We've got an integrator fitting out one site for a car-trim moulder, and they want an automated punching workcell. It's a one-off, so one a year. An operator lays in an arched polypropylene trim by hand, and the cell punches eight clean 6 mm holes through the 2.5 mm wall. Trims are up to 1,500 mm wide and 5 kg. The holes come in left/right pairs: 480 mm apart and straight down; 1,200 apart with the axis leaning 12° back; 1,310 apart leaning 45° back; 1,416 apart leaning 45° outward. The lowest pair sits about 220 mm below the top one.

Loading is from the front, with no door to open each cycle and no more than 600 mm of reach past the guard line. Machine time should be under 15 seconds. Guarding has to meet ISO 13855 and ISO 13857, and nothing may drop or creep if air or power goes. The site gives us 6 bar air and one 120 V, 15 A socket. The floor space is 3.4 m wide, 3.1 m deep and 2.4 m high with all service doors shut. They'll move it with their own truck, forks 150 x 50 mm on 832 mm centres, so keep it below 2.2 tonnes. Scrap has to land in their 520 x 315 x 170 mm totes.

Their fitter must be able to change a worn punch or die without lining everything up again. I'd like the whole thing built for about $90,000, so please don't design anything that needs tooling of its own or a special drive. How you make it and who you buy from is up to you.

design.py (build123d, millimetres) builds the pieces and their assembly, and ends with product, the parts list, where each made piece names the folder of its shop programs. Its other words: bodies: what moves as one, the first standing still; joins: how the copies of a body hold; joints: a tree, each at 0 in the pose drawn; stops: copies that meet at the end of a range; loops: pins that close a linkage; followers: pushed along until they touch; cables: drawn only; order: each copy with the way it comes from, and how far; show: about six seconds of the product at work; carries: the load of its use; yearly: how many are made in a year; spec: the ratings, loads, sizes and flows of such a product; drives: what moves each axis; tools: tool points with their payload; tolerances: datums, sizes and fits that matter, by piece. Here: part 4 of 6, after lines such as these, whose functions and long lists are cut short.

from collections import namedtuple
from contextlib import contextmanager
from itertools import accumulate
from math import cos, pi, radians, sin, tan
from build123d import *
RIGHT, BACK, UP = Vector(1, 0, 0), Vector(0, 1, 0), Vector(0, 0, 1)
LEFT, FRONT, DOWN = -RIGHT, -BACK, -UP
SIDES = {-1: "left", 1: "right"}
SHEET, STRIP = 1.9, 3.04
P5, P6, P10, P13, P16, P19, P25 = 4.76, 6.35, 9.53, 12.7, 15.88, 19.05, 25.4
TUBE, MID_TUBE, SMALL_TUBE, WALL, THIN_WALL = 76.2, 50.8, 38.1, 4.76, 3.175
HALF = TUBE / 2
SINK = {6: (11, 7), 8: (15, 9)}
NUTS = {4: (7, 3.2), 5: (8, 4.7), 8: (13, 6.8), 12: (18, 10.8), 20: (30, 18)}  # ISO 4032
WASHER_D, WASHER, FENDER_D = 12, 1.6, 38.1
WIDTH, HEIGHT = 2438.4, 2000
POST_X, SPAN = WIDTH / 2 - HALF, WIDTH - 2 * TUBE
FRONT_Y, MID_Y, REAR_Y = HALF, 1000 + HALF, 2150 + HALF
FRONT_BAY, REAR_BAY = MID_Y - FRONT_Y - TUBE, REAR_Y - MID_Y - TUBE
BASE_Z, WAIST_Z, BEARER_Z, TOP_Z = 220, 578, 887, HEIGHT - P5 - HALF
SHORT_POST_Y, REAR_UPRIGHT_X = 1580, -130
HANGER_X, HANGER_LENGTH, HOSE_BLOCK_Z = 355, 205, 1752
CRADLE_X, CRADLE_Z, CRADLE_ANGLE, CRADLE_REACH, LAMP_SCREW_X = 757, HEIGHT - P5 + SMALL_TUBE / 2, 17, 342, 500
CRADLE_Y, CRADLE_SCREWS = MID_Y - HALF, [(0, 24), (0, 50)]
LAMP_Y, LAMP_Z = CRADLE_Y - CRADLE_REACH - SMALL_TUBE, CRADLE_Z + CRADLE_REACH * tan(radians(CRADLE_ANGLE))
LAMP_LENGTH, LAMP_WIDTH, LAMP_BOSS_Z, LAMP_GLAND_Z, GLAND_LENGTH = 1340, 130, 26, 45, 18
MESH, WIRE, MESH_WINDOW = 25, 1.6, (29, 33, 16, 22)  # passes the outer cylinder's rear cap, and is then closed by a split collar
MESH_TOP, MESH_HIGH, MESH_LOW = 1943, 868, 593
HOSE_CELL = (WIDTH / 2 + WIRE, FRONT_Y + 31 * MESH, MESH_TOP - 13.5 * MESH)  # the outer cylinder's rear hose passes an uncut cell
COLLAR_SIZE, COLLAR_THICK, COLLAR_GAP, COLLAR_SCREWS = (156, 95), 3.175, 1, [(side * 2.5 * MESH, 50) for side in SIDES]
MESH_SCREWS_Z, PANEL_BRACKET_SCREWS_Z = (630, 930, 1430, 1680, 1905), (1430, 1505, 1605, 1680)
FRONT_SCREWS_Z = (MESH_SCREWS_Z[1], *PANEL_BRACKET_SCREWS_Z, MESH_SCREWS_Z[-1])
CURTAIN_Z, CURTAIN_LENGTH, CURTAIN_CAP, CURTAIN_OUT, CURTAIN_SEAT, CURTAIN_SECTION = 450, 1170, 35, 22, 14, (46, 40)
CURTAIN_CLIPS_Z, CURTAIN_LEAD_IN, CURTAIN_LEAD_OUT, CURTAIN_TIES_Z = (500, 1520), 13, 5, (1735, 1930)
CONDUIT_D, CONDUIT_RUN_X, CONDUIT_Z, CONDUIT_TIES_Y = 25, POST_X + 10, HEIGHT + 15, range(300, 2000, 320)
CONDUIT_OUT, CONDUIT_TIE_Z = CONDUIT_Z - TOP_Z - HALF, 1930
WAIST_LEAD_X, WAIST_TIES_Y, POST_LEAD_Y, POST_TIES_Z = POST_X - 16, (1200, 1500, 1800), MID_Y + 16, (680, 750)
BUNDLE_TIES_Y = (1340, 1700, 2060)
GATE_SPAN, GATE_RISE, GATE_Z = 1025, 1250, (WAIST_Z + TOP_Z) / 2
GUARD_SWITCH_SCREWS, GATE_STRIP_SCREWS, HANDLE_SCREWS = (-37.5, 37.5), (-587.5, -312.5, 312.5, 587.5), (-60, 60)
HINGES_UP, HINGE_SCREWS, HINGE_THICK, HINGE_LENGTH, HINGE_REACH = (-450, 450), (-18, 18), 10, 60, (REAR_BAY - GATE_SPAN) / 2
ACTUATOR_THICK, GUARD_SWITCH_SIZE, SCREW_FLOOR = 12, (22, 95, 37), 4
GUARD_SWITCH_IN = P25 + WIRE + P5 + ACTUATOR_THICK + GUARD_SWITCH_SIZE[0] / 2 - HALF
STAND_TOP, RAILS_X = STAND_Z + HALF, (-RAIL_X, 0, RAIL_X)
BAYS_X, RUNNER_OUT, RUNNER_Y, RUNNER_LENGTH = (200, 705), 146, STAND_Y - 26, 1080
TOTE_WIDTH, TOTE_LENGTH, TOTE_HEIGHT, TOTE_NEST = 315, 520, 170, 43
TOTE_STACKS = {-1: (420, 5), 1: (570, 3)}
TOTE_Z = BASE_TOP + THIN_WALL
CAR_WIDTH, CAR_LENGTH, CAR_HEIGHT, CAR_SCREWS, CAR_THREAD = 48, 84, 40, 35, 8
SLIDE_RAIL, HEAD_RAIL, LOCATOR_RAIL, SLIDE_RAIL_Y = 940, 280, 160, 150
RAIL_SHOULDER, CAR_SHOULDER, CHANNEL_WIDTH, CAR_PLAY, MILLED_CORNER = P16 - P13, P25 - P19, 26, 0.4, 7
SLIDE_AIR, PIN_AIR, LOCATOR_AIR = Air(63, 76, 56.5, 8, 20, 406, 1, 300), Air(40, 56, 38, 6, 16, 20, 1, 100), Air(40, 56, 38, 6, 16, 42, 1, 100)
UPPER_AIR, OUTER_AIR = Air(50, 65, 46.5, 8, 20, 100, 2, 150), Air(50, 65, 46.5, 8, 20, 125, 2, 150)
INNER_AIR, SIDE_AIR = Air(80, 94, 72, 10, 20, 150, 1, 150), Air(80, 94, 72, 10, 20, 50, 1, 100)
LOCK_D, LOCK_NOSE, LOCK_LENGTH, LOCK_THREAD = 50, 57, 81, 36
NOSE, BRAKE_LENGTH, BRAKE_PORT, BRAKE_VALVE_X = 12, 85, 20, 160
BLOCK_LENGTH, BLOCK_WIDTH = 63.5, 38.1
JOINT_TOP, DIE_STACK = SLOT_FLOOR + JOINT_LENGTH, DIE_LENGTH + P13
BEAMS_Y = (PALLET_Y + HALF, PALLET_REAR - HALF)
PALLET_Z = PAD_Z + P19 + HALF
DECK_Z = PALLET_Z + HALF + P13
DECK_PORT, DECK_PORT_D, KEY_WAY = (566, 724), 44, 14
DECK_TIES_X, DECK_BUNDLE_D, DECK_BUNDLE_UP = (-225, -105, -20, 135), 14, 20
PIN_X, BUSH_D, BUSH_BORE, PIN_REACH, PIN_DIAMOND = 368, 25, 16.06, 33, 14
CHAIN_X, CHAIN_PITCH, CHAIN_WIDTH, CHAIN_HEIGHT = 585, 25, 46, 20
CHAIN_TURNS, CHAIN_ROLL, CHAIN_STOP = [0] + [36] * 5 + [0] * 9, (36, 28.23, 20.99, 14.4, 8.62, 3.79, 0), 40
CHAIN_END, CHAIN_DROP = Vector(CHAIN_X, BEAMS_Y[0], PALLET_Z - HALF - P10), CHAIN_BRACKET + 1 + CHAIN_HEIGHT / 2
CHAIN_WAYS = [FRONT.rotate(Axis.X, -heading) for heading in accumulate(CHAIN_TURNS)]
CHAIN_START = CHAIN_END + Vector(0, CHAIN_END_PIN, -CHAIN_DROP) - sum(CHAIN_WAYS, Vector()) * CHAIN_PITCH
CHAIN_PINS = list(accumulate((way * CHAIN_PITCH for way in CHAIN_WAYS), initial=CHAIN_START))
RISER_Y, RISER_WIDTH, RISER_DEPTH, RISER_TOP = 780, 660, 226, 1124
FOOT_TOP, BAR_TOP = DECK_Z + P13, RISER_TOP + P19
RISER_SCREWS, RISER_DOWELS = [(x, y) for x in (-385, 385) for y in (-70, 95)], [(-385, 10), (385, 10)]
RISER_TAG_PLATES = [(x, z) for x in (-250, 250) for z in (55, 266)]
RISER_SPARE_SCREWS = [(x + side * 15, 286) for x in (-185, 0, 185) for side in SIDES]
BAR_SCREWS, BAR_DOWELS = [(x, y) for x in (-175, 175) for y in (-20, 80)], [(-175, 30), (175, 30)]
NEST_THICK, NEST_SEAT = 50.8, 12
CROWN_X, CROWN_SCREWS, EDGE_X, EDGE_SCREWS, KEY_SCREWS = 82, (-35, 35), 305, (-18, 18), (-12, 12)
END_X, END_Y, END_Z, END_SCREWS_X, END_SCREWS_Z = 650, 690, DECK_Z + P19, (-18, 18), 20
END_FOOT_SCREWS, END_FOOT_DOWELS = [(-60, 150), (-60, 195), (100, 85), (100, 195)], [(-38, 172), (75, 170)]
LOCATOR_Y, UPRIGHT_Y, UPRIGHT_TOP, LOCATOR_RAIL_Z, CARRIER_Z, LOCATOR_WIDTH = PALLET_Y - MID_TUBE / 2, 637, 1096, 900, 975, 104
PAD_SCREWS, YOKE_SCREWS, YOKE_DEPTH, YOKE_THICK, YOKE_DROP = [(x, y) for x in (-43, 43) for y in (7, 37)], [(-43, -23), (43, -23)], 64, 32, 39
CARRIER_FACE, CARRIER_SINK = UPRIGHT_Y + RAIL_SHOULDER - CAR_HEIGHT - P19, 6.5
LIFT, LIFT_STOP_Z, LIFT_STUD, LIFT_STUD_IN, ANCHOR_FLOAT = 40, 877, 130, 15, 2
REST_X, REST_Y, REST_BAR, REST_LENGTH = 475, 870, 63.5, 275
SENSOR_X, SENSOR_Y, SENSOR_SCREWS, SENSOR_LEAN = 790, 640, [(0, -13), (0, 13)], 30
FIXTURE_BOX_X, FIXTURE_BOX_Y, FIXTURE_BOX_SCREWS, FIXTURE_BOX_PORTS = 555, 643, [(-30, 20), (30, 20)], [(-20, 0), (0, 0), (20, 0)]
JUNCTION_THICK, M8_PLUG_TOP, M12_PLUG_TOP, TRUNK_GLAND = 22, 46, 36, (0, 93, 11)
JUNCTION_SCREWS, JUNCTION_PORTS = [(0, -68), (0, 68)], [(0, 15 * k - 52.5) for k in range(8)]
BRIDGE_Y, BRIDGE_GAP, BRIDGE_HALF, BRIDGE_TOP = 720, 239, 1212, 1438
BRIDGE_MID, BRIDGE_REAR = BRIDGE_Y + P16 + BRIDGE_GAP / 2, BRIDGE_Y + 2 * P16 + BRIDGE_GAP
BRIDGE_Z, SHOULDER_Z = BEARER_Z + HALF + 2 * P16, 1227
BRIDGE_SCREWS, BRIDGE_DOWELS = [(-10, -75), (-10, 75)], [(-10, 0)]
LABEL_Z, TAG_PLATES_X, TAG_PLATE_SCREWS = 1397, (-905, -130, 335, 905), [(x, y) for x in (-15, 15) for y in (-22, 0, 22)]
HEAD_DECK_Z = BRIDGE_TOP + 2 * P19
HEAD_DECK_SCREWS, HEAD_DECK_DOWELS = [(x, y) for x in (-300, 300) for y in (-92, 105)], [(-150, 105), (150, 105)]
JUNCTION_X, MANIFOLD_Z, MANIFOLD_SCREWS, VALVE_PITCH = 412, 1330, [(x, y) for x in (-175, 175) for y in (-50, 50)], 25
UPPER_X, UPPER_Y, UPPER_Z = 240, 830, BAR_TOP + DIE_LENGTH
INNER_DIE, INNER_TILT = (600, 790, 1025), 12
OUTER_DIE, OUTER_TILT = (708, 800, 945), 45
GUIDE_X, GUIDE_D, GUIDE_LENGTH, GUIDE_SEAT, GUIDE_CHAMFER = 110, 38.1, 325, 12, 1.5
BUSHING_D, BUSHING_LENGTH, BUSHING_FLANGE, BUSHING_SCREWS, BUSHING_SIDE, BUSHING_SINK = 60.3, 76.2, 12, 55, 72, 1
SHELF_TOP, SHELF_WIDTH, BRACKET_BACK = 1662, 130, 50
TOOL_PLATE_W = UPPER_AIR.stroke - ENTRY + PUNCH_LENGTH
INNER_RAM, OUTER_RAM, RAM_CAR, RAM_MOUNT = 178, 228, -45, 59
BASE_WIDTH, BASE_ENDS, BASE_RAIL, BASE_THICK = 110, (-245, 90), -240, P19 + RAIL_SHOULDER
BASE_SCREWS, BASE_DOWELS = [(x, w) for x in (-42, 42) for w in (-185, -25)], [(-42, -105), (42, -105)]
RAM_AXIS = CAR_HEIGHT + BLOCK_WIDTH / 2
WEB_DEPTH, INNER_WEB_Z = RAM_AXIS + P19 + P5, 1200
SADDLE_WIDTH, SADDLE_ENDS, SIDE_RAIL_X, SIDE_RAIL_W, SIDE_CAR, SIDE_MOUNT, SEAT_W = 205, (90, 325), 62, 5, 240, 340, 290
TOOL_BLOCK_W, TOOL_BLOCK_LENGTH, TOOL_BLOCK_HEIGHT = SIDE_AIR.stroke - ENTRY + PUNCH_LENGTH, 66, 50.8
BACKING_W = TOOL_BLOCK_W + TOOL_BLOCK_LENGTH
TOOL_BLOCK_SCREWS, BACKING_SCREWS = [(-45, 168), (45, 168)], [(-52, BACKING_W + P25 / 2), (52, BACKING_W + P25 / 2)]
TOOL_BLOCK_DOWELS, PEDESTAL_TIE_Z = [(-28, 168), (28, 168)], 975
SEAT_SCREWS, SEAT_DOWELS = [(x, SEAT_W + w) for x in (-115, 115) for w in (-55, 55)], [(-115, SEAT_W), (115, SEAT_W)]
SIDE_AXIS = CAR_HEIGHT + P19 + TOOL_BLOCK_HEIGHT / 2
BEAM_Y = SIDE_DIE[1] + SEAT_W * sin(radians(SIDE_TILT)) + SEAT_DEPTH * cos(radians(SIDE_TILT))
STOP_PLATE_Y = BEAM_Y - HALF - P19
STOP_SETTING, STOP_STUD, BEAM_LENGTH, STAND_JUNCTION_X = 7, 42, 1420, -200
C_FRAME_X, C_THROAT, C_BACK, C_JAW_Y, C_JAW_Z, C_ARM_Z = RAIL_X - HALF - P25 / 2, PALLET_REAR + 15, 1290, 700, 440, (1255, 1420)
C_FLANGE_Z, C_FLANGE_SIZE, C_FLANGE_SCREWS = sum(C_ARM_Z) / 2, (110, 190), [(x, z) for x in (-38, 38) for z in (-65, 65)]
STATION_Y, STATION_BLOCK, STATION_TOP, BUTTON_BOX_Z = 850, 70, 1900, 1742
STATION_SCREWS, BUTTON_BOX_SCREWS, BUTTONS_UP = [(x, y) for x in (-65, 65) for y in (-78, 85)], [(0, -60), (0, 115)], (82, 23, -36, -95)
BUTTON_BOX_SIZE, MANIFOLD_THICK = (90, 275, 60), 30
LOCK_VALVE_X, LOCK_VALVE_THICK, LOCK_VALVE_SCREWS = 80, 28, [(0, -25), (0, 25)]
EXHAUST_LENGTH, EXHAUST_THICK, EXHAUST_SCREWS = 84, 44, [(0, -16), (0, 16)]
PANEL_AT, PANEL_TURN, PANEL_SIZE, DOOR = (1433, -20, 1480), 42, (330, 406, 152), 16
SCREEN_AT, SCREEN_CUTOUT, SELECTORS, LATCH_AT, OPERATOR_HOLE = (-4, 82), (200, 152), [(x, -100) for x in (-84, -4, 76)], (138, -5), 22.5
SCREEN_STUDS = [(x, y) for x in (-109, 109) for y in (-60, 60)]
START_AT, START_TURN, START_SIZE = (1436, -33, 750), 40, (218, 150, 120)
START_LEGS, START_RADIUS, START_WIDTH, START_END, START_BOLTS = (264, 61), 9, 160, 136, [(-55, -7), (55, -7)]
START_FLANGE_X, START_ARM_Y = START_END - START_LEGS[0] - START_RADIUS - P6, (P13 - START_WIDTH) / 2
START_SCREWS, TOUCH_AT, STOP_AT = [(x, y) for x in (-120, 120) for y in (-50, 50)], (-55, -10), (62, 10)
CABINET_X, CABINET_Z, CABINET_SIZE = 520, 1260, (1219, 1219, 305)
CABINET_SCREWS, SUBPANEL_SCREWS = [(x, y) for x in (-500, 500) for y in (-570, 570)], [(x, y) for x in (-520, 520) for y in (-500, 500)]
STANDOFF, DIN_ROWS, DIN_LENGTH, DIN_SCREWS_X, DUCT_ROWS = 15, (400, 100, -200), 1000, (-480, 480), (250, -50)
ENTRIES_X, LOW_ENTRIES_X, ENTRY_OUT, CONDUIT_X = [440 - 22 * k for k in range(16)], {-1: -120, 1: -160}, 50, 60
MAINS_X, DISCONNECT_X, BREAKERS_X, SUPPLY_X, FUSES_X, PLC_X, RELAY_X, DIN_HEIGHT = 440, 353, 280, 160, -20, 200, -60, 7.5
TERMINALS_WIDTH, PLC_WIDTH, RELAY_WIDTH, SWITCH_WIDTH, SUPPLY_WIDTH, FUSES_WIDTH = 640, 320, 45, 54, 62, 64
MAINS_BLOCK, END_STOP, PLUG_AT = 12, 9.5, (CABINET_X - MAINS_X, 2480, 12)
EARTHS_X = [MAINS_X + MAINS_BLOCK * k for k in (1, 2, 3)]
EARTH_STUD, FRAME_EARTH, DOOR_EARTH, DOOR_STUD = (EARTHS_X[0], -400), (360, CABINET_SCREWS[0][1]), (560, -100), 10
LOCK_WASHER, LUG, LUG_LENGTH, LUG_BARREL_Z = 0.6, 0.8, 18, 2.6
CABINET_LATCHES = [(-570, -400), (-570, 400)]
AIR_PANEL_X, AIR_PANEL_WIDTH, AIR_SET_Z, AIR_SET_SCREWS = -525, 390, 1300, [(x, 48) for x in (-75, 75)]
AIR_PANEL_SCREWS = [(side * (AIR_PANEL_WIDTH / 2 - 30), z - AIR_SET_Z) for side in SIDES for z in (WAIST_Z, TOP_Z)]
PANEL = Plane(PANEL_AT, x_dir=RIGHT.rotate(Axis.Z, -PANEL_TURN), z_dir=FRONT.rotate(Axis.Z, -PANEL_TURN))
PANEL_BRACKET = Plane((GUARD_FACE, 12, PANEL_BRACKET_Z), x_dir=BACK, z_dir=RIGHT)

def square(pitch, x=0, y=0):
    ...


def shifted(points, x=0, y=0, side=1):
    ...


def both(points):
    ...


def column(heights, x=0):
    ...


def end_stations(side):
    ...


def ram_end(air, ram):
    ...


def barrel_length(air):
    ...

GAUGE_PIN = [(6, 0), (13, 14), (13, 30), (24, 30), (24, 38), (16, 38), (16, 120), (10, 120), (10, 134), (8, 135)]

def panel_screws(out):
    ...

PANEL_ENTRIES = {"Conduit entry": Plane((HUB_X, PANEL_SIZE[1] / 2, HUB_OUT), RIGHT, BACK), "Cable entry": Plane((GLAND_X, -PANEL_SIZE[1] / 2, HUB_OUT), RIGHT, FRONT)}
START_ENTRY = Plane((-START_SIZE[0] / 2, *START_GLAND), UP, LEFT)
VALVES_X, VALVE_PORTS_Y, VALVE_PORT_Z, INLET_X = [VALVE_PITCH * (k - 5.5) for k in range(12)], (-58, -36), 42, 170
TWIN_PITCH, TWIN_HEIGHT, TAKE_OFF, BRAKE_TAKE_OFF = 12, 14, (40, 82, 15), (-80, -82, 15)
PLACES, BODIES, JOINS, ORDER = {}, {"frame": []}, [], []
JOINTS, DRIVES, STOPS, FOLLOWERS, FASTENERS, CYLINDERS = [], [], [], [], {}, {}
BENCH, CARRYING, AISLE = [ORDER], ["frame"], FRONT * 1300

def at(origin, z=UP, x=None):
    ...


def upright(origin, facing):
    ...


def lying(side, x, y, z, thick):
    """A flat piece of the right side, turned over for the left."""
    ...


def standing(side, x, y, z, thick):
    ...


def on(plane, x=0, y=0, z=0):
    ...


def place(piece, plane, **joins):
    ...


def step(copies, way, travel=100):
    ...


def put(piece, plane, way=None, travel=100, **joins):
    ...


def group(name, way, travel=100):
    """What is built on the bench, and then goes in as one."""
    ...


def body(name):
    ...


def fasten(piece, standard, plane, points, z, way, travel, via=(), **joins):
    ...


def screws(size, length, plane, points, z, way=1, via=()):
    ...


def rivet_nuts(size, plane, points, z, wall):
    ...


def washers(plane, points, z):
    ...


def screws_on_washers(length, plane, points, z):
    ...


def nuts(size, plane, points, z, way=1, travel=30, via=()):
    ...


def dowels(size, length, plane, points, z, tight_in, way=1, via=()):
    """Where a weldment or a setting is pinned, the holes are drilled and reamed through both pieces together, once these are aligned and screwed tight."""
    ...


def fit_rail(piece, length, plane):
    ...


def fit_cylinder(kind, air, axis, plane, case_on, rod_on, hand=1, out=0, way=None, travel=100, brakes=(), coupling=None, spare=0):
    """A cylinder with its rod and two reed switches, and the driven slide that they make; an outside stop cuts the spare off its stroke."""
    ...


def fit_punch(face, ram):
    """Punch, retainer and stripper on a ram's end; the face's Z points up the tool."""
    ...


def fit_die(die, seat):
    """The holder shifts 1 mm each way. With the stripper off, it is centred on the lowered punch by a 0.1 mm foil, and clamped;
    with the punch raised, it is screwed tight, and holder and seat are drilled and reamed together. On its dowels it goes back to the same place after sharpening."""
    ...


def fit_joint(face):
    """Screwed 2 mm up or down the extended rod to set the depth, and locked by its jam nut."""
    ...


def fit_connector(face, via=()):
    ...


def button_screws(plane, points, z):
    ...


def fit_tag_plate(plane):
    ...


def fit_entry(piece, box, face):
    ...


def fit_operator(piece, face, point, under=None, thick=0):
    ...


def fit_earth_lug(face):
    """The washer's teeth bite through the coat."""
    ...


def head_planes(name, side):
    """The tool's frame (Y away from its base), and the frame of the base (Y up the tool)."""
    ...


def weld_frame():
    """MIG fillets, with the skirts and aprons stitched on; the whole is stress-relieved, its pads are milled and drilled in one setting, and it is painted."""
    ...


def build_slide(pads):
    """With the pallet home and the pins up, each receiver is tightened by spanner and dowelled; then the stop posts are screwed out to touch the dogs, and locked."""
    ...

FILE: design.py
def build_bridge(pads):
    webs, top = {}, at((0, BRIDGE_MID, BRIDGE_TOP))
    with group("bridge", [UP * 5, LEFT * 2600]):
        front = put("Bridge front plate", upright((0, BRIDGE_Y + P16, BRIDGE_TOP), FRONT))
        ribs = []
        for side in SIDES:
            inner = upright((side * (INNER_DIE[0] - WEB_DEPTH) - P13 * (side > 0), BRIDGE_MID, BRIDGE_TOP), RIGHT)
            outer = on(head_planes("Outer", side)[1], 0, ram_end(OUTER_AIR, OUTER_RAM), -WEB_DEPTH - P13 * (side < 0))
            webs["Inner", side] = put("Inner web", inner, BACK, weld=front)
            webs["Outer", side] = put("Outer web", at(outer.origin, outer.z_dir * -side, BACK), BACK, weld=front)
            ribs.append(put("Bridge end plate", upright((side * (BRIDGE_HALF - P10), BRIDGE_MID, (BRIDGE_Z + SHOULDER_Z) / 2), RIGHT * side), BACK, weld=front))
        rear = put("Bridge rear plate", upright((0, BRIDGE_REAR - P16, BRIDGE_TOP), BACK), weld=[*webs.values(), *ribs])
        cover = put("Bridge top plate", top, weld=[front, rear])
        for side in SIDES:
            put("Bridge foot", at((side * POST_X, BRIDGE_MID, BRIDGE_Z - P16), x=RIGHT * side), DOWN, weld=[front, rear])
    for side in SIDES:
        foot, over_end = at((side * POST_X, BRIDGE_MID, BRIDGE_Z), x=RIGHT * side), [UP * 350, RIGHT * side * 200]
        screws(12, 30, foot, BRIDGE_SCREWS, 0, via=over_end)
        dowels(8, 30, foot, BRIDGE_DOWELS, -30, pads["bridge", side], via=over_end)
        put("C-frame shim", C_FLANGES[side], [LEFT * side * 130, BACK * 100])
        screws(12, 40, C_FLANGES[side], C_FLANGE_SCREWS, P5 + P19)
    face = upright((0, BRIDGE_Y, LABEL_Z), FRONT)
    put("Warning label", face, glue=front)
    for x in TAG_PLATES_X:
        fit_tag_plate(on(face, x))

    with group("head deck", UP):
        deck = put("Head deck", top.offset(P19))
        for side in SIDES:
            back = upright((side * UPPER_X, UPPER_Y + BRACKET_BACK + P19, HEAD_DECK_Z), FRONT)
            web = put("Bracket back", back, UP, weld=deck)
            put("Bracket gusset", upright(on(back, -P13 / 2).origin, RIGHT), UP, weld=[deck, web])
            put("Bracket shelf", at((side * UPPER_X, UPPER_Y, SHELF_TOP - P19)), weld=web)
    screws(10, 35, top, HEAD_DECK_SCREWS, 2 * P19)
    dowels(8, 30, top, HEAD_DECK_DOWELS, 6, cover)
    for junction in BRIDGE_JUNCTIONS.values():
        put("Junction block", junction)
        screws(4, 30, junction, JUNCTION_SCREWS, JUNCTION_THICK)
    put("Valve manifold", MANIFOLD, [BACK * 330, LEFT * 1500])
    screws(6, 40, MANIFOLD, MANIFOLD_SCREWS, MANIFOLD_THICK)
    return webs


def hang_tag(case, air, cylinder, facing):
    tag = Plane(cylinder.origin, x_dir=RIGHT, z_dir=facing)
    put("Cylinder tag", on(tag, -air.pattern / 2, barrel_length(air) - 73, air.pattern / 2), travel=30, clamp=case)


def build_upper_head(side, hand):
    """The rods, once tight in the tool plate, line their bushings up; only then are the flanges screwed down."""
    axis, tool = f"{hand} upper head", at((side * UPPER_X, UPPER_Y, UPPER_Z), x=LEFT)
    guides, plate, shelf = both([(GUIDE_X, 0)]), tool.offset(TOOL_PLATE_W), tool.offset(SHELF_TOP - UPPER_Z)
    flanges = [on(tool, x, 0, HEAD_DECK_Z - BUSHING_SINK - UPPER_Z) for x, _ in guides]
    for flange in flanges:
        put("Ball bushing", flange)
    lock = "Rod lock", shelf.offset(-LOCK_NOSE - LOCK_LENGTH)
    hang_tag(fit_cylinder("Upper", UPPER_AIR, axis, shelf, "frame", axis, -1, travel=280, brakes=[lock]), UPPER_AIR, shelf, FRONT)
    screws(8, 35, shelf, square(UPPER_AIR.pattern), -P19, -1)
    with body(axis):
        fit_joint(plate.offset(P25))
        with group(f"{hand} upper tool", [RIGHT * side * 45, DOWN * 220, AISLE]):
            fit_punch(plate, put("Tool plate", plate))
            fit_connector(at(plate.offset(P25).origin, x=BACK))
        step([place("Guide rod", on(plate, x, 0, P25 - GUIDE_SEAT)) for x, _ in guides], UP, 340)
        screws(12, 35, plate, guides, 0, -1, via=[DOWN * 150, AISLE])
        step([place("Guide collar", on(plate, x, 0, P25 - GUIDE_SEAT + GUIDE_LENGTH)) for x, _ in guides], UP)
        screws(12, 30, plate, guides, P25 - GUIDE_SEAT + GUIDE_LENGTH + P13)
    for flange in flanges:
        screws(6, 25, flange, square(BUSHING_SCREWS), BUSHING_FLANGE)


def build_angled_head(name, air, length, side, hand, web):
    axis, end = f"{hand} {name.lower()} head", ram_end(air, length)
    tool, base = head_planes(name, side)
    tool, base = tool.offset(end), on(base, 0, end, -RAM_AXIS)
    over_bridge = [base.z_dir * 10, UP * 520, AISLE]
    put("Head shim", base.offset(-P19 - P5), over_bridge)
    with group(axis, [base.z_dir * 10, UP * 400]):
        put(f"{name} mount", tool.offset(RAM_MOUNT), base.z_dir, weld=put("Head base", base.offset(-P19)))
        fit_rail("Head rail", HEAD_RAIL, on(base, y=BASE_RAIL))
        case = fit_cylinder(name, air, axis, tool.offset(RAM_MOUNT + P19), "frame", axis, 1 if tool.x_dir.Y > 0 else -1)
        screws(air.screw, 35, tool, square(air.pattern), RAM_MOUNT, -1)
        if name == "Inner":
            hang_tag(case, air, tool.offset(RAM_MOUNT + P19), RIGHT.cross(tool.z_dir))
        with body(axis):
            fit_joint(tool)
            put("Carriage", on(base, y=RAM_CAR), -tool.z_dir, 260)
            with group(f"{axis} ram", base.z_dir):
                fit_punch(tool.offset(-length), put(f"{name} ram", base.offset(CAR_HEIGHT)))
                fit_connector(tool)
            screws(6, 45, base, square(CAR_SCREWS, y=RAM_CAR), CAR_HEIGHT + BLOCK_WIDTH)
    screws(10, 40, base, BASE_SCREWS, RAIL_SHOULDER, via=[base.z_dir * 140, *over_bridge])
    dowels(8, 30, base, BASE_DOWELS, -35, web)


def build_side_unit(side, hand, seat):
    axis = f"{hand} side unit"
    tool, base = head_planes("Side", side)
    base = base.offset(-SIDE_AXIS)
    saddle = base.offset(CAR_HEIGHT + P19)
    put("Side shim", base.offset(-P19 - P5), travel=30)
    with group(axis, [base.z_dir * 3, tool.z_dir * 450]):
        put("Side mount", tool.offset(SIDE_MOUNT), base.z_dir, weld=put("Side base", base.offset(-P19)))
        for rail in SIDES:
            fit_rail("Head rail", HEAD_RAIL, on(base, rail * SIDE_RAIL_X, SIDE_RAIL_W))
        fit_cylinder("Side", SIDE_AIR, axis, tool.offset(SIDE_MOUNT + P19), "frame", axis, side, travel=130)
        screws(10, 35, tool, square(SIDE_AIR.pattern), SIDE_MOUNT, -1)
        with body(axis):
            fit_joint(tool.offset(BACKING_W + P25))
            with group(f"{axis} saddle", -tool.z_dir, 340):
                step([place("Carriage", on(base, rail * SIDE_RAIL_X, SIDE_CAR)) for rail in SIDES], base.z_dir)
                dowels(8, 24, saddle, TOOL_BLOCK_DOWELS, -13, put("Side saddle", saddle.offset(-P19)))
                screws(6, 25, saddle, both(square(CAR_SCREWS, SIDE_RAIL_X, SIDE_CAR)), 0)
            with group(f"{axis} backing", base.z_dir):
                put("Backing bar", saddle)
                fit_connector(tool.offset(BACKING_W + P25))
            fit_punch(tool.offset(TOOL_BLOCK_W), put("Side tool block", saddle))
            screws(8, 65, saddle, TOOL_BLOCK_SCREWS + BACKING_SCREWS, TOOL_BLOCK_HEIGHT)
    screws(10, 40, base, SEAT_SCREWS, RAIL_SHOULDER, via=[tool.z_dir * 450])
    dowels(8, 30, base, SEAT_DOWELS, -35, seat)

def build_fixture():
    deck, riser, under_bridge = "Pallet deck-1", at((0, RISER_Y, DECK_Z)), [UP * 12, AISLE]
    bar = at((0, RISER_Y, RISER_TOP))
    with group("riser", under_bridge):
        base = put("Riser base", riser)
        walls = [put("Riser front wall" if side < 0 else "Riser rear wall", upright((0, RISER_Y + side * (RISER_DEPTH / 2 - P10), FOOT_TOP), BACK * side), UP, weld=base) for side in SIDES]
        for side in SIDES:
            put("Riser end", upright((side * (RISER_WIDTH / 2 - P10), RISER_Y, FOOT_TOP), RIGHT * side), weld=[base, *walls])
        top = put("Riser top", bar.offset(-P19), weld=walls)
        for side in SIDES:
            guide = put("Locator upright", upright((side * PIN_X, UPRIGHT_Y + P19, FOOT_TOP), FRONT), weld=base)
            put("Lift stop", at((side * PIN_X, CARRIER_FACE + P19 / 2, LIFT_STOP_Z)), FRONT, weld=guide)
        face = upright((0, RISER_Y - RISER_DEPTH / 2, FOOT_TOP), FRONT)
        for spot in RISER_TAG_PLATES:
            fit_tag_plate(on(face, *spot))
        button_screws(face, RISER_SPARE_SCREWS, 0)
        nest_bar = put("Nest bar", bar)
        screws(8, 35, bar, BAR_SCREWS, P19)
        dowels(8, 30, bar, BAR_DOWELS, -13, top)
        nests = [("Centre key", 1, 0, KEY_SCREWS)]
        for side in SIDES:
            fit_die(at((side * UPPER_X, UPPER_Y, UPPER_Z), x=BACK), nest_bar)
            nests += [("Crown nest", side, CROWN_X, CROWN_SCREWS), ("Edge nest", side, EDGE_X, EDGE_SCREWS)]
        for piece, side, x, holes in nests:
            put(piece, standing(side, x, RISER_Y - NEST_THICK / 2, BAR_TOP, NEST_THICK), UP)
            screws_on_washers(25, bar, [(side * x + u, 0) for u in holes], P19 + NEST_SEAT)
    screws(10, 25, riser, RISER_SCREWS, P13)
    dowels(8, 24, riser, RISER_DOWELS, -12, deck)

    for side, hand in SIDES.items():
        nest = at((side * END_X, END_Y, DECK_Z))
        with group(f"{hand} end nest", under_bridge):
            foot, seats = put("End nest foot", lying(side, END_X, END_Y, DECK_Z, P19)), {}
            for name, die in end_stations(side).items():
                top = die.offset(-DIE_STACK)
                post = put(f"{name} die post", at((top.origin.X, top.origin.Y, END_Z), x=RIGHT * side if name == "Outer" else BACK), weld=foot)
                seats[name] = put("Die seat", top, travel=20, weld=post)
            put("End nest cheek", standing(side, END_X, END_Y, END_Z, P13), FRONT, weld=foot)
            for name, die in end_stations(side).items():
                fit_die(die, seats[name])
            put("End nest", standing(side, END_X, END_Y + P13, END_Z, NEST_THICK), RIGHT * side, 200)
            screws(8, 35, upright((side * END_X, END_Y, END_Z), FRONT), [(x, END_SCREWS_Z) for x in END_SCREWS_X], 0)
        screws(8, 30, nest, shifted(END_FOOT_SCREWS, side=side), P19)
        dowels(8, 24, nest, shifted(END_FOOT_DOWELS, side=side), -12, deck)

        rest = at((side * REST_X, REST_Y, DECK_Z))
        fasten("Stud M12x35", "ROD M12x35", rest, [(0, 0)], 23, 1, 20)
        put("Rest post", rest, travel=30)
        fasten("Stud M12x45", "ROD M12x45", rest, [(0, 0)], REST_LENGTH + 25, 1, 25)
        put("Rest knob", rest.offset(REST_LENGTH), travel=28)
        sensor = at((side * SENSOR_X, SENSOR_Y, DECK_Z), x=RIGHT * side)
        put("Sensor pad", sensor)
        put("Part sensor", sensor.offset(P16))
        screws(4, 35, sensor, SENSOR_SCREWS, P16 + 10, via=[UP * 45, AISLE])
        put("Fixture junction box", FIXTURE_BOXES[side])
        screws(4, 30, FIXTURE_BOXES[side], FIXTURE_BOX_SCREWS, JUNCTION_THICK)

        axis, carrier = f"{hand} locator", upright((side * PIN_X, CARRIER_FACE, CARRIER_Z), FRONT)
        yoke, past_rod = at((side * PIN_X, LOCATOR_Y, CARRIER_Z - YOKE_DROP)), [RIGHT * side * 55, AISLE]
        fit_rail("Locator rail", LOCATOR_RAIL, upright((side * PIN_X, UPRIGHT_Y + RAIL_SHOULDER, LOCATOR_RAIL_Z), FRONT))
        put("Gauge pin", at((side * PIN_X, UPRIGHT_Y + P19 / 2, UPRIGHT_TOP + GAUGE_PIN[-3][1]), DOWN), UP, 30)
        fit_cylinder("Locator", LOCATOR_AIR, axis, at(yoke.offset(-barrel_length(LOCATOR_AIR)).origin, x=FRONT * side), axis, "slide", -side,
                     way=past_rod, coupling=at((side * PIN_X, LOCATOR_Y, PALLET_Z + HALF - JOINT_TOP)), spare=LOCATOR_AIR.stroke - LIFT)
        with body(axis):
            put("Carriage", carrier.offset(-P19 - CAR_HEIGHT), UP, 140)
            stud = at((side * PIN_X, CARRIER_FACE + P19 / 2, 0))
            with group(f"{axis} carrier", UP, 130):
                put("Locator carrier", carrier.offset(-P19))
                fasten(f"Stud M8x{LIFT_STUD}", f"ROD M8x{LIFT_STUD}", stud, [(0, 0)], CARRIER_Z - YOKE_DROP + LIFT_STUD_IN - LIFT_STUD, -1, 20)
            screws(6, 20, carrier, square(CAR_SCREWS), -CARRIER_SINK)
            # Two nuts, locked on the stud, are set to meet the lift stop as the pad touches the seated trim: the stop takes the thrust
            stop_nut, = nuts(8, stud, [(0, 0)], LIFT_STOP_Z - LIFT, -1, 20, past_rod)
            nuts(8, stud, [(0, 0)], LIFT_STOP_Z - LIFT - NUTS[8][1], -1, 15, past_rod)
            STOPS.append({"joint": axis, "at": LIFT, "between": [stop_nut, f"Lift stop-{1 + (side > 0)}"]})
            put("Locator yoke", yoke)
            screws(6, 40, yoke, square(LOCATOR_AIR.pattern), YOKE_THICK - SINK[6][1])
            screws(6, 80, carrier, YOKE_SCREWS, YOKE_DEPTH)
            put("Locator pad", standing(side, PIN_X, CARRIER_FACE - NEST_THICK, CARRIER_Z, NEST_THICK), FRONT)
            screws_on_washers(65, carrier, PAD_SCREWS, NEST_THICK)
    for x in DECK_TIES_X:
        put("Deck tie", at((x, BEAMS_Y[0], DECK_Z), x=BACK), glue=deck)


def hang_door(pads):
    """The way in to the manifold, the slide and the side units. The switch's magnet keeps it shut."""
    name, door = "service door", upright((-WIDTH / 2, (MID_Y + REAR_Y) / 2, GATE_Z), LEFT)
    inside, hinges = upright(door.offset(-P25).origin, RIGHT), [on(door, -REAR_BAY / 2, up) for up in HINGES_UP]
    corner = lambda front, top: on(door, front * GATE_SPAN / 2, top * GATE_RISE / 2, -P25 / 2).origin
    rivet_nuts(6, GUARD_SWITCH, column(GUARD_SWITCH_SCREWS), 0, pads["post", -POST_X, MID_Y])
    switch = put("Guard switch", GUARD_SWITCH)
    screws(6, 20, GUARD_SWITCH, column(GUARD_SWITCH_SCREWS), SCREW_FLOOR, via=[BACK * 50])
    for hinge in hinges:
        rivet_nuts(6, hinge, column(HINGE_SCREWS, -HINGE_REACH), 0, pads["post", -POST_X, REAR_Y])
    with body(name), group(name, LEFT):
        hinge_stile = put("Hinge stile", at(corner(-1, -1), x=FRONT))
        rails = [put("Door rail", at(corner(1, top), BACK, DOWN * top), LEFT, weld=hinge_stile) for top in SIDES]
        latch_stile = put("Latch stile", at(corner(1, -1), x=BACK), FRONT, weld=rails)
        for side, stile in zip(SIDES, (latch_stile, hinge_stile)):
            rivet_nuts(5, inside, column(GATE_STRIP_SCREWS + GUARD_SWITCH_SCREWS, side * GATE_SPAN / 2), 0, stile)
        put("Door mesh", on(door, -GATE_SPAN / 2, GATE_RISE / 2, -P25 - 2 * WIRE), RIGHT)
        for side in SIDES:
            strip = on(inside, side * GATE_SPAN / 2, 0, WIRE)
            put("Door strip", strip)
            screws(5, 20, strip, column(GATE_STRIP_SCREWS + GUARD_SWITCH_SCREWS * (side > 0)), P5)
            if side < 0:
                STOPS.append({"joint": name, "at": 0, "between": [put("Guard actuator", strip.offset(P5)), switch]})
                screws(5, 25, strip, column(GUARD_SWITCH_SCREWS), P5 + SCREW_FLOOR)
        rivet_nuts(5, door, column(HANDLE_SCREWS, GATE_SPAN / 2), 0, latch_stile)
        put("Door handle", on(door, GATE_SPAN / 2))
        screws(5, 16, door, column(HANDLE_SCREWS, GATE_SPAN / 2), SCREW_FLOOR, via=[LEFT * 50])
        for hinge in hinges:
            rivet_nuts(5, hinge, column(HINGE_SCREWS, HINGE_REACH), 0, hinge_stile)
            with body("frame"):
                fixed = place("Post leaf", hinge)
            leaves = step([place("Door leaf", hinge), fixed], LEFT)
            screws(5, 16, hinge, column(HINGE_SCREWS, HINGE_REACH), SCREW_FLOOR)
    for hinge in hinges:
        screws(6, 20, hinge, column(HINGE_SCREWS, -HINGE_REACH), SCREW_FLOOR)
    JOINTS.append({"name": name, "type": "hinge", "on": "frame", "moves": name, "at": hinges[0].offset(HINGE_THICK).origin, "axis": DOWN, "range": [0, 180], "holds_by": "hand"})
    STOPS.append({"joint": name, "at": 180, "between": leaves})


def close_window(side):
    """The collar's halves are pushed together round the outer cylinder, centred on it, and clamped to the mesh, in whose cells their screws float."""
    (x, y, z), out, face = OUTER_DIE, RIGHT * side, WIDTH / 2 + 2 * WIRE
    centre = (side * face, y, z + (face + COLLAR_THICK / 2 - x) / tan(radians(OUTER_TILT)))
    over_cylinder = [UP * 100, AISLE]
    for way in (DOWN, UP):
        half = at(centre, out, way.cross(out))
        put("Mesh collar", half, [way * 45, BACK * 130, out * 100])
        screws_on_washers(20, half, COLLAR_SCREWS, COLLAR_THICK)
        step([place("Fender washer", on(half, *point, -2 * WIRE - WASHER)) for point in COLLAR_SCREWS], [-out * 100, *over_cylinder])
        fasten("Lock nut", "ISO7040 M6", half, COLLAR_SCREWS, -2 * WIRE - WASHER, -1, 100, over_cylinder)


def build_guards(pads):
    for side in SIDES:
        for y in WAIST_TIES_Y:
            put("Lead tie", at((side * WAIST_LEAD_X, y, WAIST_Z + HALF)), glue=pads["waist rail", side])
    for z in POST_TIES_Z:
        put("Lead tie", upright((POST_X - HALF, POST_LEAD_Y, z), LEFT), glue=pads["post", POST_X, MID_Y])
    posts = [(side * POST_X, y, RIGHT * side) for side in SIDES for y in (FRONT_Y, MID_Y)] + [(POST_X, REAR_Y, RIGHT)] + [(x, REAR_Y, BACK) for x in (-POST_X, REAR_UPRIGHT_X)]
    faces = [(x, y, upright(Vector(x, y, 0) + out * HALF, out), FRONT_SCREWS_Z if y == FRONT_Y or out == LEFT else MESH_SCREWS_Z) for x, y, out in posts]
    for x, y, face, heights in faces:
        rivet_nuts(6, face, [(0, z) for z in heights], 0, pads["post", x, y])
    for side, piece in zip(SIDES, ("Front mesh", "Side mesh")):  # each goes on along its outer cylinder
        put(piece, upright((side * WIDTH / 2 - 2 * WIRE * (side < 0), FRONT_Y, MESH_TOP), RIGHT), end_stations(side)["Outer"].z_dir, 260)
    put("Back mesh", upright((REAR_UPRIGHT_X, REAR_Y + HALF, MESH_TOP), BACK))
    for x, y, face, heights in faces:
        shared = PANEL_BRACKET_SCREWS_Z if (x, y) == (POST_X, FRONT_Y) else ()
        put("Short clamp strip" if heights == FRONT_SCREWS_Z else "Long clamp strip", on(face, 0, MESH_TOP, 2 * WIRE))
        screws(6, 25, face, [(0, z) for z in heights if z not in shared], 2 * WIRE + P6)
        if shared:
            put("Panel bracket", PANEL_BRACKET)
            screws(6, 30, face, [(0, z) for z in shared], 2 * WIRE + 2 * P6)
    for side in SIDES:
        close_window(side)
    for k, z in enumerate((WAIST_Z, TOP_Z)):
        rivet_nuts(6, AIR_SET, AIR_PANEL_SCREWS[k::2], -P6 - 2 * WIRE, pads["rear rail", z])
    for layer in (2, 1):  # as thick as the mesh
        washers(AIR_SET, AIR_PANEL_SCREWS, -P6 - layer * WASHER)
    put("Air panel", AIR_SET.offset(-P6))
    screws(6, 25, AIR_SET, AIR_PANEL_SCREWS, 0)
    put("Air service unit", AIR_SET)
    screws_on_washers(16, AIR_SET, AIR_SET_SCREWS, 8)
    hang_door(pads)

    for side, piece in zip(SIDES, ("Light curtain sender", "Light curtain receiver")):
        foot, face = Vector(side * POST_X, -CURTAIN_OUT, CURTAIN_Z), upright((side * POST_X, 0, CURTAIN_Z), FRONT)
        lower, upper = (0, -CURTAIN_CAP / 2), (0, CURTAIN_LENGTH + CURTAIN_CAP / 2)
        rivet_nuts(6, face, [lower, upper], 0, pads["post", side * POST_X, FRONT_Y])
        put("Curtain bracket", at(foot, DOWN, LEFT), FRONT)
        screws(6, 30, face, [lower], CURTAIN_SEAT)
        bar = put(piece, at(foot, x=LEFT * side), travel=20)
        put("Curtain bracket", at(foot + UP * CURTAIN_LENGTH), travel=20)
        screws(6, 30, face, [upper], CURTAIN_SEAT)
        step([place("Curtain clip", at((foot.X, foot.Y, z), x=RIGHT * side), clamp=bar) for z in CURTAIN_CLIPS_Z], [RIGHT * side * 7, FRONT * 100])
    for z in CURTAIN_TIES_Z:
        put("Lead tie", upright((CURTAIN_LEAD_IN - POST_X, 0, z), FRONT), glue="Left front post-1")
    for y in CONDUIT_TIES_Y:
        put("Conduit tie", at((CONDUIT_RUN_X, y, TOP_Z + HALF)), glue=pads["top rail", MID_Y if y < MID_Y else REAR_Y])
    put("Conduit tie", upright((CONDUIT_RUN_X, 0, CONDUIT_TIE_Z), FRONT), glue="Right front post-1")
    ORDER.append({"put": [place("Bundle tie", at((0, y, TOP_Z)), tie=pads["spine"]) for y in BUNDLE_TIES_Y], "in_place": "tied"})


def build_lamp(pads):
    slope, arms = Vector(0, -cos(radians(CRADLE_ANGLE)), sin(radians(CRADLE_ANGLE))), []
    header, holes = at((0, CRADLE_Y, TOP_Z + HALF)), both(shifted(CRADLE_SCREWS, CRADLE_X))
    rivet_nuts(8, header, holes, 0, pads["header"])
    with group("lamp cradle", [FRONT * 10, UP * 200]):
        bar = put("Cradle bar", at((-CRADLE_X - SMALL_TUBE / 2, LAMP_Y + SMALL_TUBE / 2, LAMP_Z), RIGHT))
        for side in SIDES:
            put("Small tube cap", at((side * (CRADLE_X + SMALL_TUBE / 2), LAMP_Y + SMALL_TUBE / 2, LAMP_Z), RIGHT * side), weld=bar)
            arms.append(put("Cradle arm", at((side * CRADLE_X, CRADLE_Y, CRADLE_Z), slope, RIGHT.cross(slope)), BACK, weld=bar))
            put("Cradle foot", at((side * CRADLE_X, CRADLE_Y, CRADLE_Z), BACK), weld=arms[-1])
        put("Cradle tie", at(Vector(SMALL_TUBE / 2 - CRADLE_X, CRADLE_Y, CRADLE_Z) + slope * 95, RIGHT, slope), UP, weld=arms)
    screws(8, 55, header, holes, SMALL_TUBE)
    put("Lamp housing", LAMP, FRONT)
    screws(6, 16, upright((0, LAMP_Y, LAMP_Z), BACK), both([(LAMP_SCREW_X, 0)]), THIN_WALL, via=[BACK * SMALL_TUBE])
    put("Lamp lens", LAMP, DOWN)


def build_controls(pads):
    foot = at((0, STATION_Y, HEAD_DECK_Z))
    with group("button stand", UP):
        block = put("Station block", foot.offset(P19), weld=put("Station base", foot))
        pillar = put("Station column", foot.offset(P19 + STATION_BLOCK + P6), weld=put("Station block lid", foot.offset(P19 + STATION_BLOCK), weld=block))
        put("Station cap", at((0, STATION_Y, STATION_TOP - STRIP)), weld=pillar)
        put("Station plate", BUTTON_BOX.offset(-P10), weld=pillar)
    screws(8, 35, foot, STATION_SCREWS, P19)
    put("Button box", BUTTON_BOX)
    screws(5, 8, BUTTON_BOX, BUTTON_BOX_SCREWS, SHEET)
    with group("button lid", FRONT):
        put("Button box lid", BUTTON_BOX.offset(BUTTON_BOX_SIZE[2] + DOOR))
        for up, piece in zip(BUTTONS_UP, ("Push button", "Pilot button", "Push button", "Push button")):
            fit_operator(piece, BUTTON_BOX.offset(BUTTON_BOX_SIZE[2] + DOOR), (0, up), "Legend plate", 1)
    for side in SIDES:
        put("Rod lock valve", on(BUTTON_BOX, side * LOCK_VALVE_X))
        screws(4, 35, on(BUTTON_BOX, side * LOCK_VALVE_X), LOCK_VALVE_SCREWS, LOCK_VALVE_THICK)
        rivet_nuts(5, EXHAUST_BLOCKS[side], EXHAUST_SCREWS, 0, pads["hanger", side])
        put("Exhaust block", EXHAUST_BLOCKS[side])
        screws(5, 55, EXHAUST_BLOCKS[side], EXHAUST_SCREWS, EXHAUST_THICK)

    put("Panel enclosure", PANEL.offset(-PANEL_SIZE[2]), PANEL.x_dir)
    for point in panel_screws(P6):
        screws(8, 20, upright(point, -PANEL.x_dir), [(0, 0)], 0)
        nuts(8, upright(point, PANEL.x_dir), [(0, 0)], P6 + SHEET)
    for piece, face in PANEL_ENTRIES.items():
        fit_entry(piece, PANEL.offset(-PANEL_SIZE[2]), face)
    with group("panel door", PANEL.z_dir):
        put("Panel door", PANEL)
        put("Touchscreen", on(PANEL, *SCREEN_AT))
        nuts(4, on(PANEL, *SCREEN_AT), SCREEN_STUDS, -SHEET, -1, 60)
        for point in SELECTORS:
            fit_operator("Selector switch", PANEL, point, "Legend plate", 1)
        fit_operator("Door latch", PANEL, LATCH_AT)
    put("Start box shelf", at(on(START, START_END, START_WIDTH / 2, -P6).origin, x=-START.x_dir), START.x_dir)
    screws(8, 16, START_FLANGE, START_BOLTS, P6)
    put("Start box", START)
    screws(6, 8, START, START_SCREWS, SHEET, via=[UP * 130, AISLE])
    fit_entry("Cable entry", START, START_ENTRY)
    with group("start lid", UP):
        put("Start box lid", START.offset(START_SIZE[2]))
        fit_operator("Touch button", START.offset(START_SIZE[2]), TOUCH_AT, "Touch guard", 4)
        fit_operator("Emergency stop", START.offset(START_SIZE[2]), STOP_AT, "Stop legend", 1)

    for x, up in CABINET_SCREWS:
        rivet_nuts(10, CABINET, [(x, up)], 0, pads["cabinet", up])
    rivet_nuts(5, CABINET, [FRAME_EARTH], 0, pads["cabinet", FRAME_EARTH[1]])
    put("Cabinet", CABINET)
    screws(10, 20, CABINET, CABINET_SCREWS, SHEET)
    fit_earth_lug(at(on(CABINET, *FRAME_EARTH, SHEET).origin, BACK, DOWN))
    screws(5, 16, CABINET, [FRAME_EARTH], SHEET + LOCK_WASHER + LUG)
    with group("subpanel", BACK, 300):
        subpanel = put("Subpanel", SUBPANEL.offset(-STRIP))
        for piece, rows, floor in (("DIN rail", DIN_ROWS, 1), ("Wire duct", DUCT_ROWS, 2)):
            holes = [(x, y) for x in DIN_SCREWS_X for y in rows]
            rivet_nuts(5, SUBPANEL, holes, 0, subpanel)
            step([place(piece, on(SUBPANEL, y=y)) for y in rows], BACK)
            screws(5, 16, SUBPANEL, holes, floor)
        screws(5, 16, SUBPANEL, [EARTH_STUD], -STRIP, -1)
        fit_earth_lug(on(SUBPANEL, *EARTH_STUD))
        nuts(5, SUBPANEL, [EARTH_STUD], LOCK_WASHER + LUG)
        for unit, x, row, width in DIN_UNITS:
            for piece, side in (("End stop", 1), (unit, 0), ("End stop", -1)):
                put(piece, on(SUBPANEL, x + side * (width + END_STOP) / 2, DIN_ROWS[row], DIN_HEIGHT), RIGHT, DIN_LENGTH, clamp=f"DIN rail-{row + 1}")
    screws(8, 12, SUBPANEL, SUBPANEL_SCREWS, 0)
    with group("cabinet door", BACK):
        put("Cabinet door", CABINET.offset(CABINET_SIZE[2]))
        for point in CABINET_LATCHES:
            fit_operator("Door latch", CABINET.offset(CABINET_SIZE[2]), point)
        stud = at(on(CABINET, *DOOR_EARTH, CABINET_SIZE[2] - SHEET).origin, FRONT, CABINET.x_dir)
        fit_earth_lug(stud)
        nuts(5, stud, [(0, 0)], LOCK_WASHER + LUG)
    put("Mains plug", at(PLUG_AT))


def stack_totes():
    for (side, (y, count)), runners in zip(TOTE_STACKS.items(), ((3, 4), (7, 8))):
        under = [f"Tote runner-{k}" for k in runners]
        with group(f"{SIDES[side]} totes", FRONT, 900):
            for k in range(count):
                under = put("Tote", at((side * BAYS_X[1], y, TOTE_Z + k * TOTE_NEST)), travel=140, rests=under)
        if side < 0:
            ORDER.append({"put": [place("Shipping strap", at((side * BAYS_X[1], 0, 0)), tie=under)], "in_place": "tied"})


START = at(START_AT, x=RIGHT.rotate(Axis.Z, -START_TURN))
START_FLANGE = upright(on(START, START_FLANGE_X, 0, -HALF).origin, START.x_dir)
LAMP = at((0, LAMP_Y - LAMP_WIDTH / 2, LAMP_Z - LAMP_BOSS_Z))
CABINET = upright((CABINET_X, REAR_Y + HALF, CABINET_Z), BACK)
SUBPANEL = CABINET.offset(STANDOFF + STRIP)
AIR_SET = upright((AIR_PANEL_X, REAR_Y + HALF + 2 * WIRE + P6, AIR_SET_Z), BACK)
MANIFOLD = upright((0, BRIDGE_REAR, MANIFOLD_Z), BACK)
BUTTON_BOX = upright((0, STATION_Y - MID_TUBE / 2 - P10, BUTTON_BOX_Z), FRONT)
SLIDE_MOUNT = upright((0, STOP_PLATE_Y + P19, PALLET_Z), BACK)
BRAKE_VALVE = at(SLIDE_MOUNT.origin + RIGHT * BRAKE_VALVE_X, BACK, UP)
GUARD_SWITCH = upright((GUARD_SWITCH_IN - POST_X, MID_Y + HALF, GATE_Z), BACK)
C_FLANGES = {side: upright((side * C_FRAME_X, BRIDGE_REAR, C_FLANGE_Z), BACK) for side in SIDES}
CHAIN_LINKS = [f"chain link {k + 1}" for k in range(len(CHAIN_TURNS))]
STAND_JUNCTION = at((STAND_JUNCTION_X, BEAM_Y, STAND_TOP), x=FRONT)
BRIDGE_JUNCTIONS = {side: at((side * JUNCTION_X, BRIDGE_MID, HEAD_DECK_Z)) for side in SIDES}
EXHAUST_BLOCKS = {side: upright((side * HANGER_X, MID_Y - MID_TUBE / 2, HOSE_BLOCK_Z), FRONT) for side in SIDES}
FIXTURE_BOXES = {side: at((side * FIXTURE_BOX_X, FIXTURE_BOX_Y, DECK_Z)) for side in SIDES}
DIN_UNITS = [("Terminal strip", 140, 0, TERMINALS_WIDTH), ("PLC", PLC_X, 1, PLC_WIDTH), ("Safety relay", RELAY_X, 1, RELAY_WIDTH),
             ("Mains terminals", EARTHS_X[0], 2, 5 * MAINS_BLOCK), ("Disconnect switch", DISCONNECT_X, 2, SWITCH_WIDTH),
             ("Circuit breakers", BREAKERS_X, 2, SWITCH_WIDTH), ("Power supply", SUPPLY_X, 2, SUPPLY_WIDTH), ("Branch fuses", FUSES_X, 2, FUSES_WIDTH)]

PADS = weld_frame()
build_slide(PADS)
WEBS = build_bridge(PADS)
for each in SIDES.items():
    build_upper_head(*each)
    build_angled_head("Inner", INNER_AIR, INNER_RAM, *each, WEBS["Inner", each[0]])
    build_angled_head("Outer", OUTER_AIR, OUTER_RAM, *each, WEBS["Outer", each[0]])
    build_side_unit(*each, PADS["side", each[0]])
with body("slide"):
    build_fixture()
build_guards(PADS)
build_controls(PADS)
build_lamp(PADS)
stack_totes()


# ---------------------------------------------------------------- Hoses and cables

CABLES, HOSE, PALE, LEAD, EARTH = [], "black rubber", "#e6dfc8 plastic", "black plastic", "green plastic"
CHAIN_LANES = [-15, -9, -3, 3, 9, 15]


def rounded(d, *stations):
    """A line through corners, each rounded to a radius of up to six diameters. A body's name among them says what carries the corners after it."""
    carrier, corners = "frame", []
    for item in stations:
        if isinstance(item, str):
            carrier = item
        else:
            corners.append((carrier, Vector(item)))
    legs = [b - a for (_, a), (_, b) in zip(corners, corners[1:])]
    ways = [leg.normalized() for leg in legs]
    turns = [0, *(tan(radians(a.get_angle(b)) / 2) for a, b in zip(ways, ways[1:])), 0]
    room = [0.96 * leg.length / max(a + b, 0.01) for leg, a, b in zip(legs, turns, turns[1:])]
    through = [[*corners[0], ways[0]]]
    for k, (carrier, corner) in enumerate(corners[1:-1], 1):
        back = max(1, turns[k] * min(6 * d, room[k - 1], room[k]))
        through += [[carrier, corner - ways[k - 1] * back, ways[k - 1]], [carrier, corner + ways[k] * back, ways[k]]]
    return through + [[*corners[-1], ways[-1]]]


def route(d, finish, *stations):
    CABLES.append({"d": d, "finish": finish, "through": rounded(d, *stations)})


def handed(side, *points):
    return [(side * x, y, z) for x, y, z in points]


def within(plane, *points):
    return [plane.from_local_coords(point) for point in points]

def valve_port(side, station, k, out):
    """From a manifold station, counted from the middle, straight back."""
    x = -side * VALVES_X[6 + station]
    return within(MANIFOLD, (x, VALVE_PORTS_Y[k], VALVE_PORT_Z), (x, VALVE_PORTS_Y[k], out - BRIDGE_REAR))


def to_port(axis, k, out=45):
    ports, _, way = CYLINDERS[axis]
    return [ports[k] + way * out, ports[k]]


def from_switch(axis, k, out=22):
    _, switches, way = CYLINDERS[axis]
    return [switches[k], switches[k] + way * out]


def overhead(k):
    """From the terminal strip through gland k, and along the top of the tie to behind the header."""
    x, z = 8 * (k % 7) - 24, HEIGHT + 7 * (k // 7)
    return [*within(CABINET, (ENTRIES_X[k], DIN_ROWS[0] + 30, ENTRY_OUT), (ENTRIES_X[k], z - CABINET_Z, ENTRY_OUT)), (x, REAR_Y - 60, z), (x, MID_Y + 160, z)]


def along_waist(side):
    """From the terminal strip through the cabinet's floor, and along the waist rails to the middle post."""
    x, z = LOW_ENTRIES_X[side], WAIST_Z + HALF + CURTAIN_LEAD_OUT
    down = within(CABINET, (x, DIN_ROWS[0] - 30, ENTRY_OUT), (x, WAIST_Z - CABINET_Z, ENTRY_OUT), (x - side * 70, WAIST_Z - CABINET_Z, ENTRY_OUT), (x - side * 120, z - CABINET_Z, 20))
    return [*down, (CABINET_X - x + side * 200, REAR_Y - HALF - 4, z), *handed(side, (POST_X - 90, REAR_Y - HALF - 4, z), (WAIST_LEAD_X, REAR_Y - 110, z), (WAIST_LEAD_X, MID_Y + 110, z))]


def route_through_chain(d, finish, lane, before, after):
    """Down behind the pallet, forward under the stand, through every link of the chain and up through the deck."""
    across, low, high = CHAIN_LANES[lane], CHAIN_START.Z, CHAIN_PINS[-1].Z
    x, drop, port = CHAIN_X + across, 180 + across, (DECK_PORT[0] + across, DECK_PORT[1])
    fixed = rounded(d, *before, (drop, 1095, 900), (drop, 1095, 532), (drop, 690 - across, 532), (x, 600, 532), (x, 540, 532), (x, 490, low), (x, CHAIN_START.Y + CHAIN_PITCH / 2, low))
    links = [[name, pin + way * CHAIN_PITCH / 2 + RIGHT * across, way] for name, pin, way in zip(CHAIN_LINKS, CHAIN_PINS, CHAIN_WAYS)]
    moving = rounded(d, "slide", (x, CHAIN_END.Y, high), (x, 660, high), (*port, high), (*port, DECK_Z + 80), *after)
    CABLES.append({"d": d, "finish": finish, "through": fixed + links + moving})


def across_deck(back, up):
    """In the bundle at the riser's foot, to the left locator."""
    return [(470, 690, DECK_Z + 80), *((x, BEAMS_Y[0] + back, DECK_Z + DECK_BUNDLE_UP + up) for x in (450, -450))]


def pipe_heads(side, hand):
    upper, inner, outer, unit = (f"{hand} {name}" for name in ("upper head", "inner head", "outer head", "side unit"))
    block, junction = EXHAUST_BLOCKS[side], BRIDGE_JUNCTIONS[side]
    plugs = [within(junction, (x, y, 95), (x, y, M8_PLUG_TOP)) for x, y in JUNCTION_PORTS]
    loop = handed(side, (600, 800, 1870), (600, 990, 1790)) if side < 0 else handed(side, (320, 760, 1860), (330, 900, 1760), (480, 910, HOSE_BLOCK_Z))
    route(8, HOSE, *valve_port(side, 2, 0, 1090), *handed(side, (62, 1090, 1600), (175, 940, 1715), (300, 900, 1740), (300, 725, 1740)), *to_port(upper, 0))
    route(8, HOSE, *valve_port(side, 2, 1, 1080), *handed(side, (62, 1080, 1700), (200, 990, HOSE_BLOCK_Z)), *within(block, (-side * EXHAUST_LENGTH / 2, 0, EXHAUST_THICK / 2)))
    route(12, HOSE, *within(block, (side * EXHAUST_LENGTH / 2, 0, EXHAUST_THICK / 2), (side * 125, 0, EXHAUST_THICK / 2)), *reversed(loop), *to_port(upper, 1, 65))
    for k in (0, 1):
        route(8, HOSE, *valve_port(side, 3, k, 1110 - 10 * k), *handed(side, (150, 1100, 1480 + 10 * k), (640, 1100, 1480 + 10 * k), (714, 965, 1480 + 10 * k)), *to_port(inner, k))
        ends = handed(side, (1130, 830, 1600), HOSE_CELL) if k else handed(side, (960, 830, 1480))
        route(10, HOSE, *valve_port(side, 4, k, 1135 - 12 * k), *handed(side, (300, 1120, 1530 + 12 * k), (930, 1110, 1570 + 12 * k), (990, 930, 1570 + 12 * k)), *ends, *to_port(outer, k, 20 if k else 50))
        route(8, HOSE, *valve_port(side, 5, k, 1095 + 30 * k), *handed(side, (300, 1095 + 30 * k, 1445), (545, 1095 + 30 * k, 1445)), *to_port(unit, k))
        route(3, LEAD, *from_switch(upper, k, 30), *handed(side, (400, 765, 1700 + 20 * k)), *plugs[k])
        start = from_switch(inner, k, 30)
        route(3, LEAD, *start, *handed(side, (675, start[1].Y + 24, start[1].Z - 20), (530, start[1].Y + 24, start[1].Z + 20 - 50 * k)), *plugs[2 + k])
        route(3, LEAD, *from_switch(outer, k, 30), *handed(side, (930, 790, 1460 + 10 * k), (520, 790, 1490), (470, 850, 1575)), *plugs[4 + k])
        route(3, LEAD, *from_switch(unit, k, 40), *handed(side, (530, 1040, 1420), (470, 1010, 1575)), *plugs[6 + k])
    up_post = [(POST_X - HALF - CURTAIN_LEAD_OUT, y, z) for y, z in ((MID_Y + 60, WAIST_Z + 45), (POST_LEAD_Y, WAIST_Z + 65), (POST_LEAD_Y, POST_TIES_Z[1] + 25))]
    up_brace = [(1110, MID_Y + 45, 830), (740, MID_Y + 45, 1555), (JUNCTION_X + 40, MID_Y + 45, 1555)]
    trunk = [*along_waist(side), *up_post, *up_brace] if side > 0 else [*overhead(1), (-100, 1150, HEIGHT), (-JUNCTION_X - 25, 1100, 1900)]
    route(6, LEAD, *trunk, *within(junction, (0, 195, TRUNK_GLAND[2]), TRUNK_GLAND))

    valve, lock_z = on(BUTTON_BOX, side * LOCK_VALVE_X), SHELF_TOP - LOCK_NOSE - LOCK_LENGTH + 12
    route(7, PALE, *within(valve, (0, -38, 20), (0, -150, 20)), *handed(side, (LOCK_VALVE_X, 1000, 1560), (460, 1000, 1500), (460, 750, 1495), (UPPER_X + 10, 765, lock_z),
                                                                     (UPPER_X, UPPER_Y - LOCK_D / 2, lock_z)))
    route(6, HOSE, *within(MANIFOLD, (-side * TAKE_OFF[0], *TAKE_OFF[1:]), (-side * TAKE_OFF[0], 285, TAKE_OFF[2])), *handed(side, (LOCK_VALVE_X, 900, 1615)),
          *within(valve, (0, -127, 8), (0, -38, 8)))
    route(4, LEAD, *overhead(8 if side < 0 else 11), *handed(side, (LOCK_VALVE_X, 980, HEIGHT + 7), (LOCK_VALVE_X, 900, 1930)), *within(valve, (0, 170, 14), (0, 72, 14)))
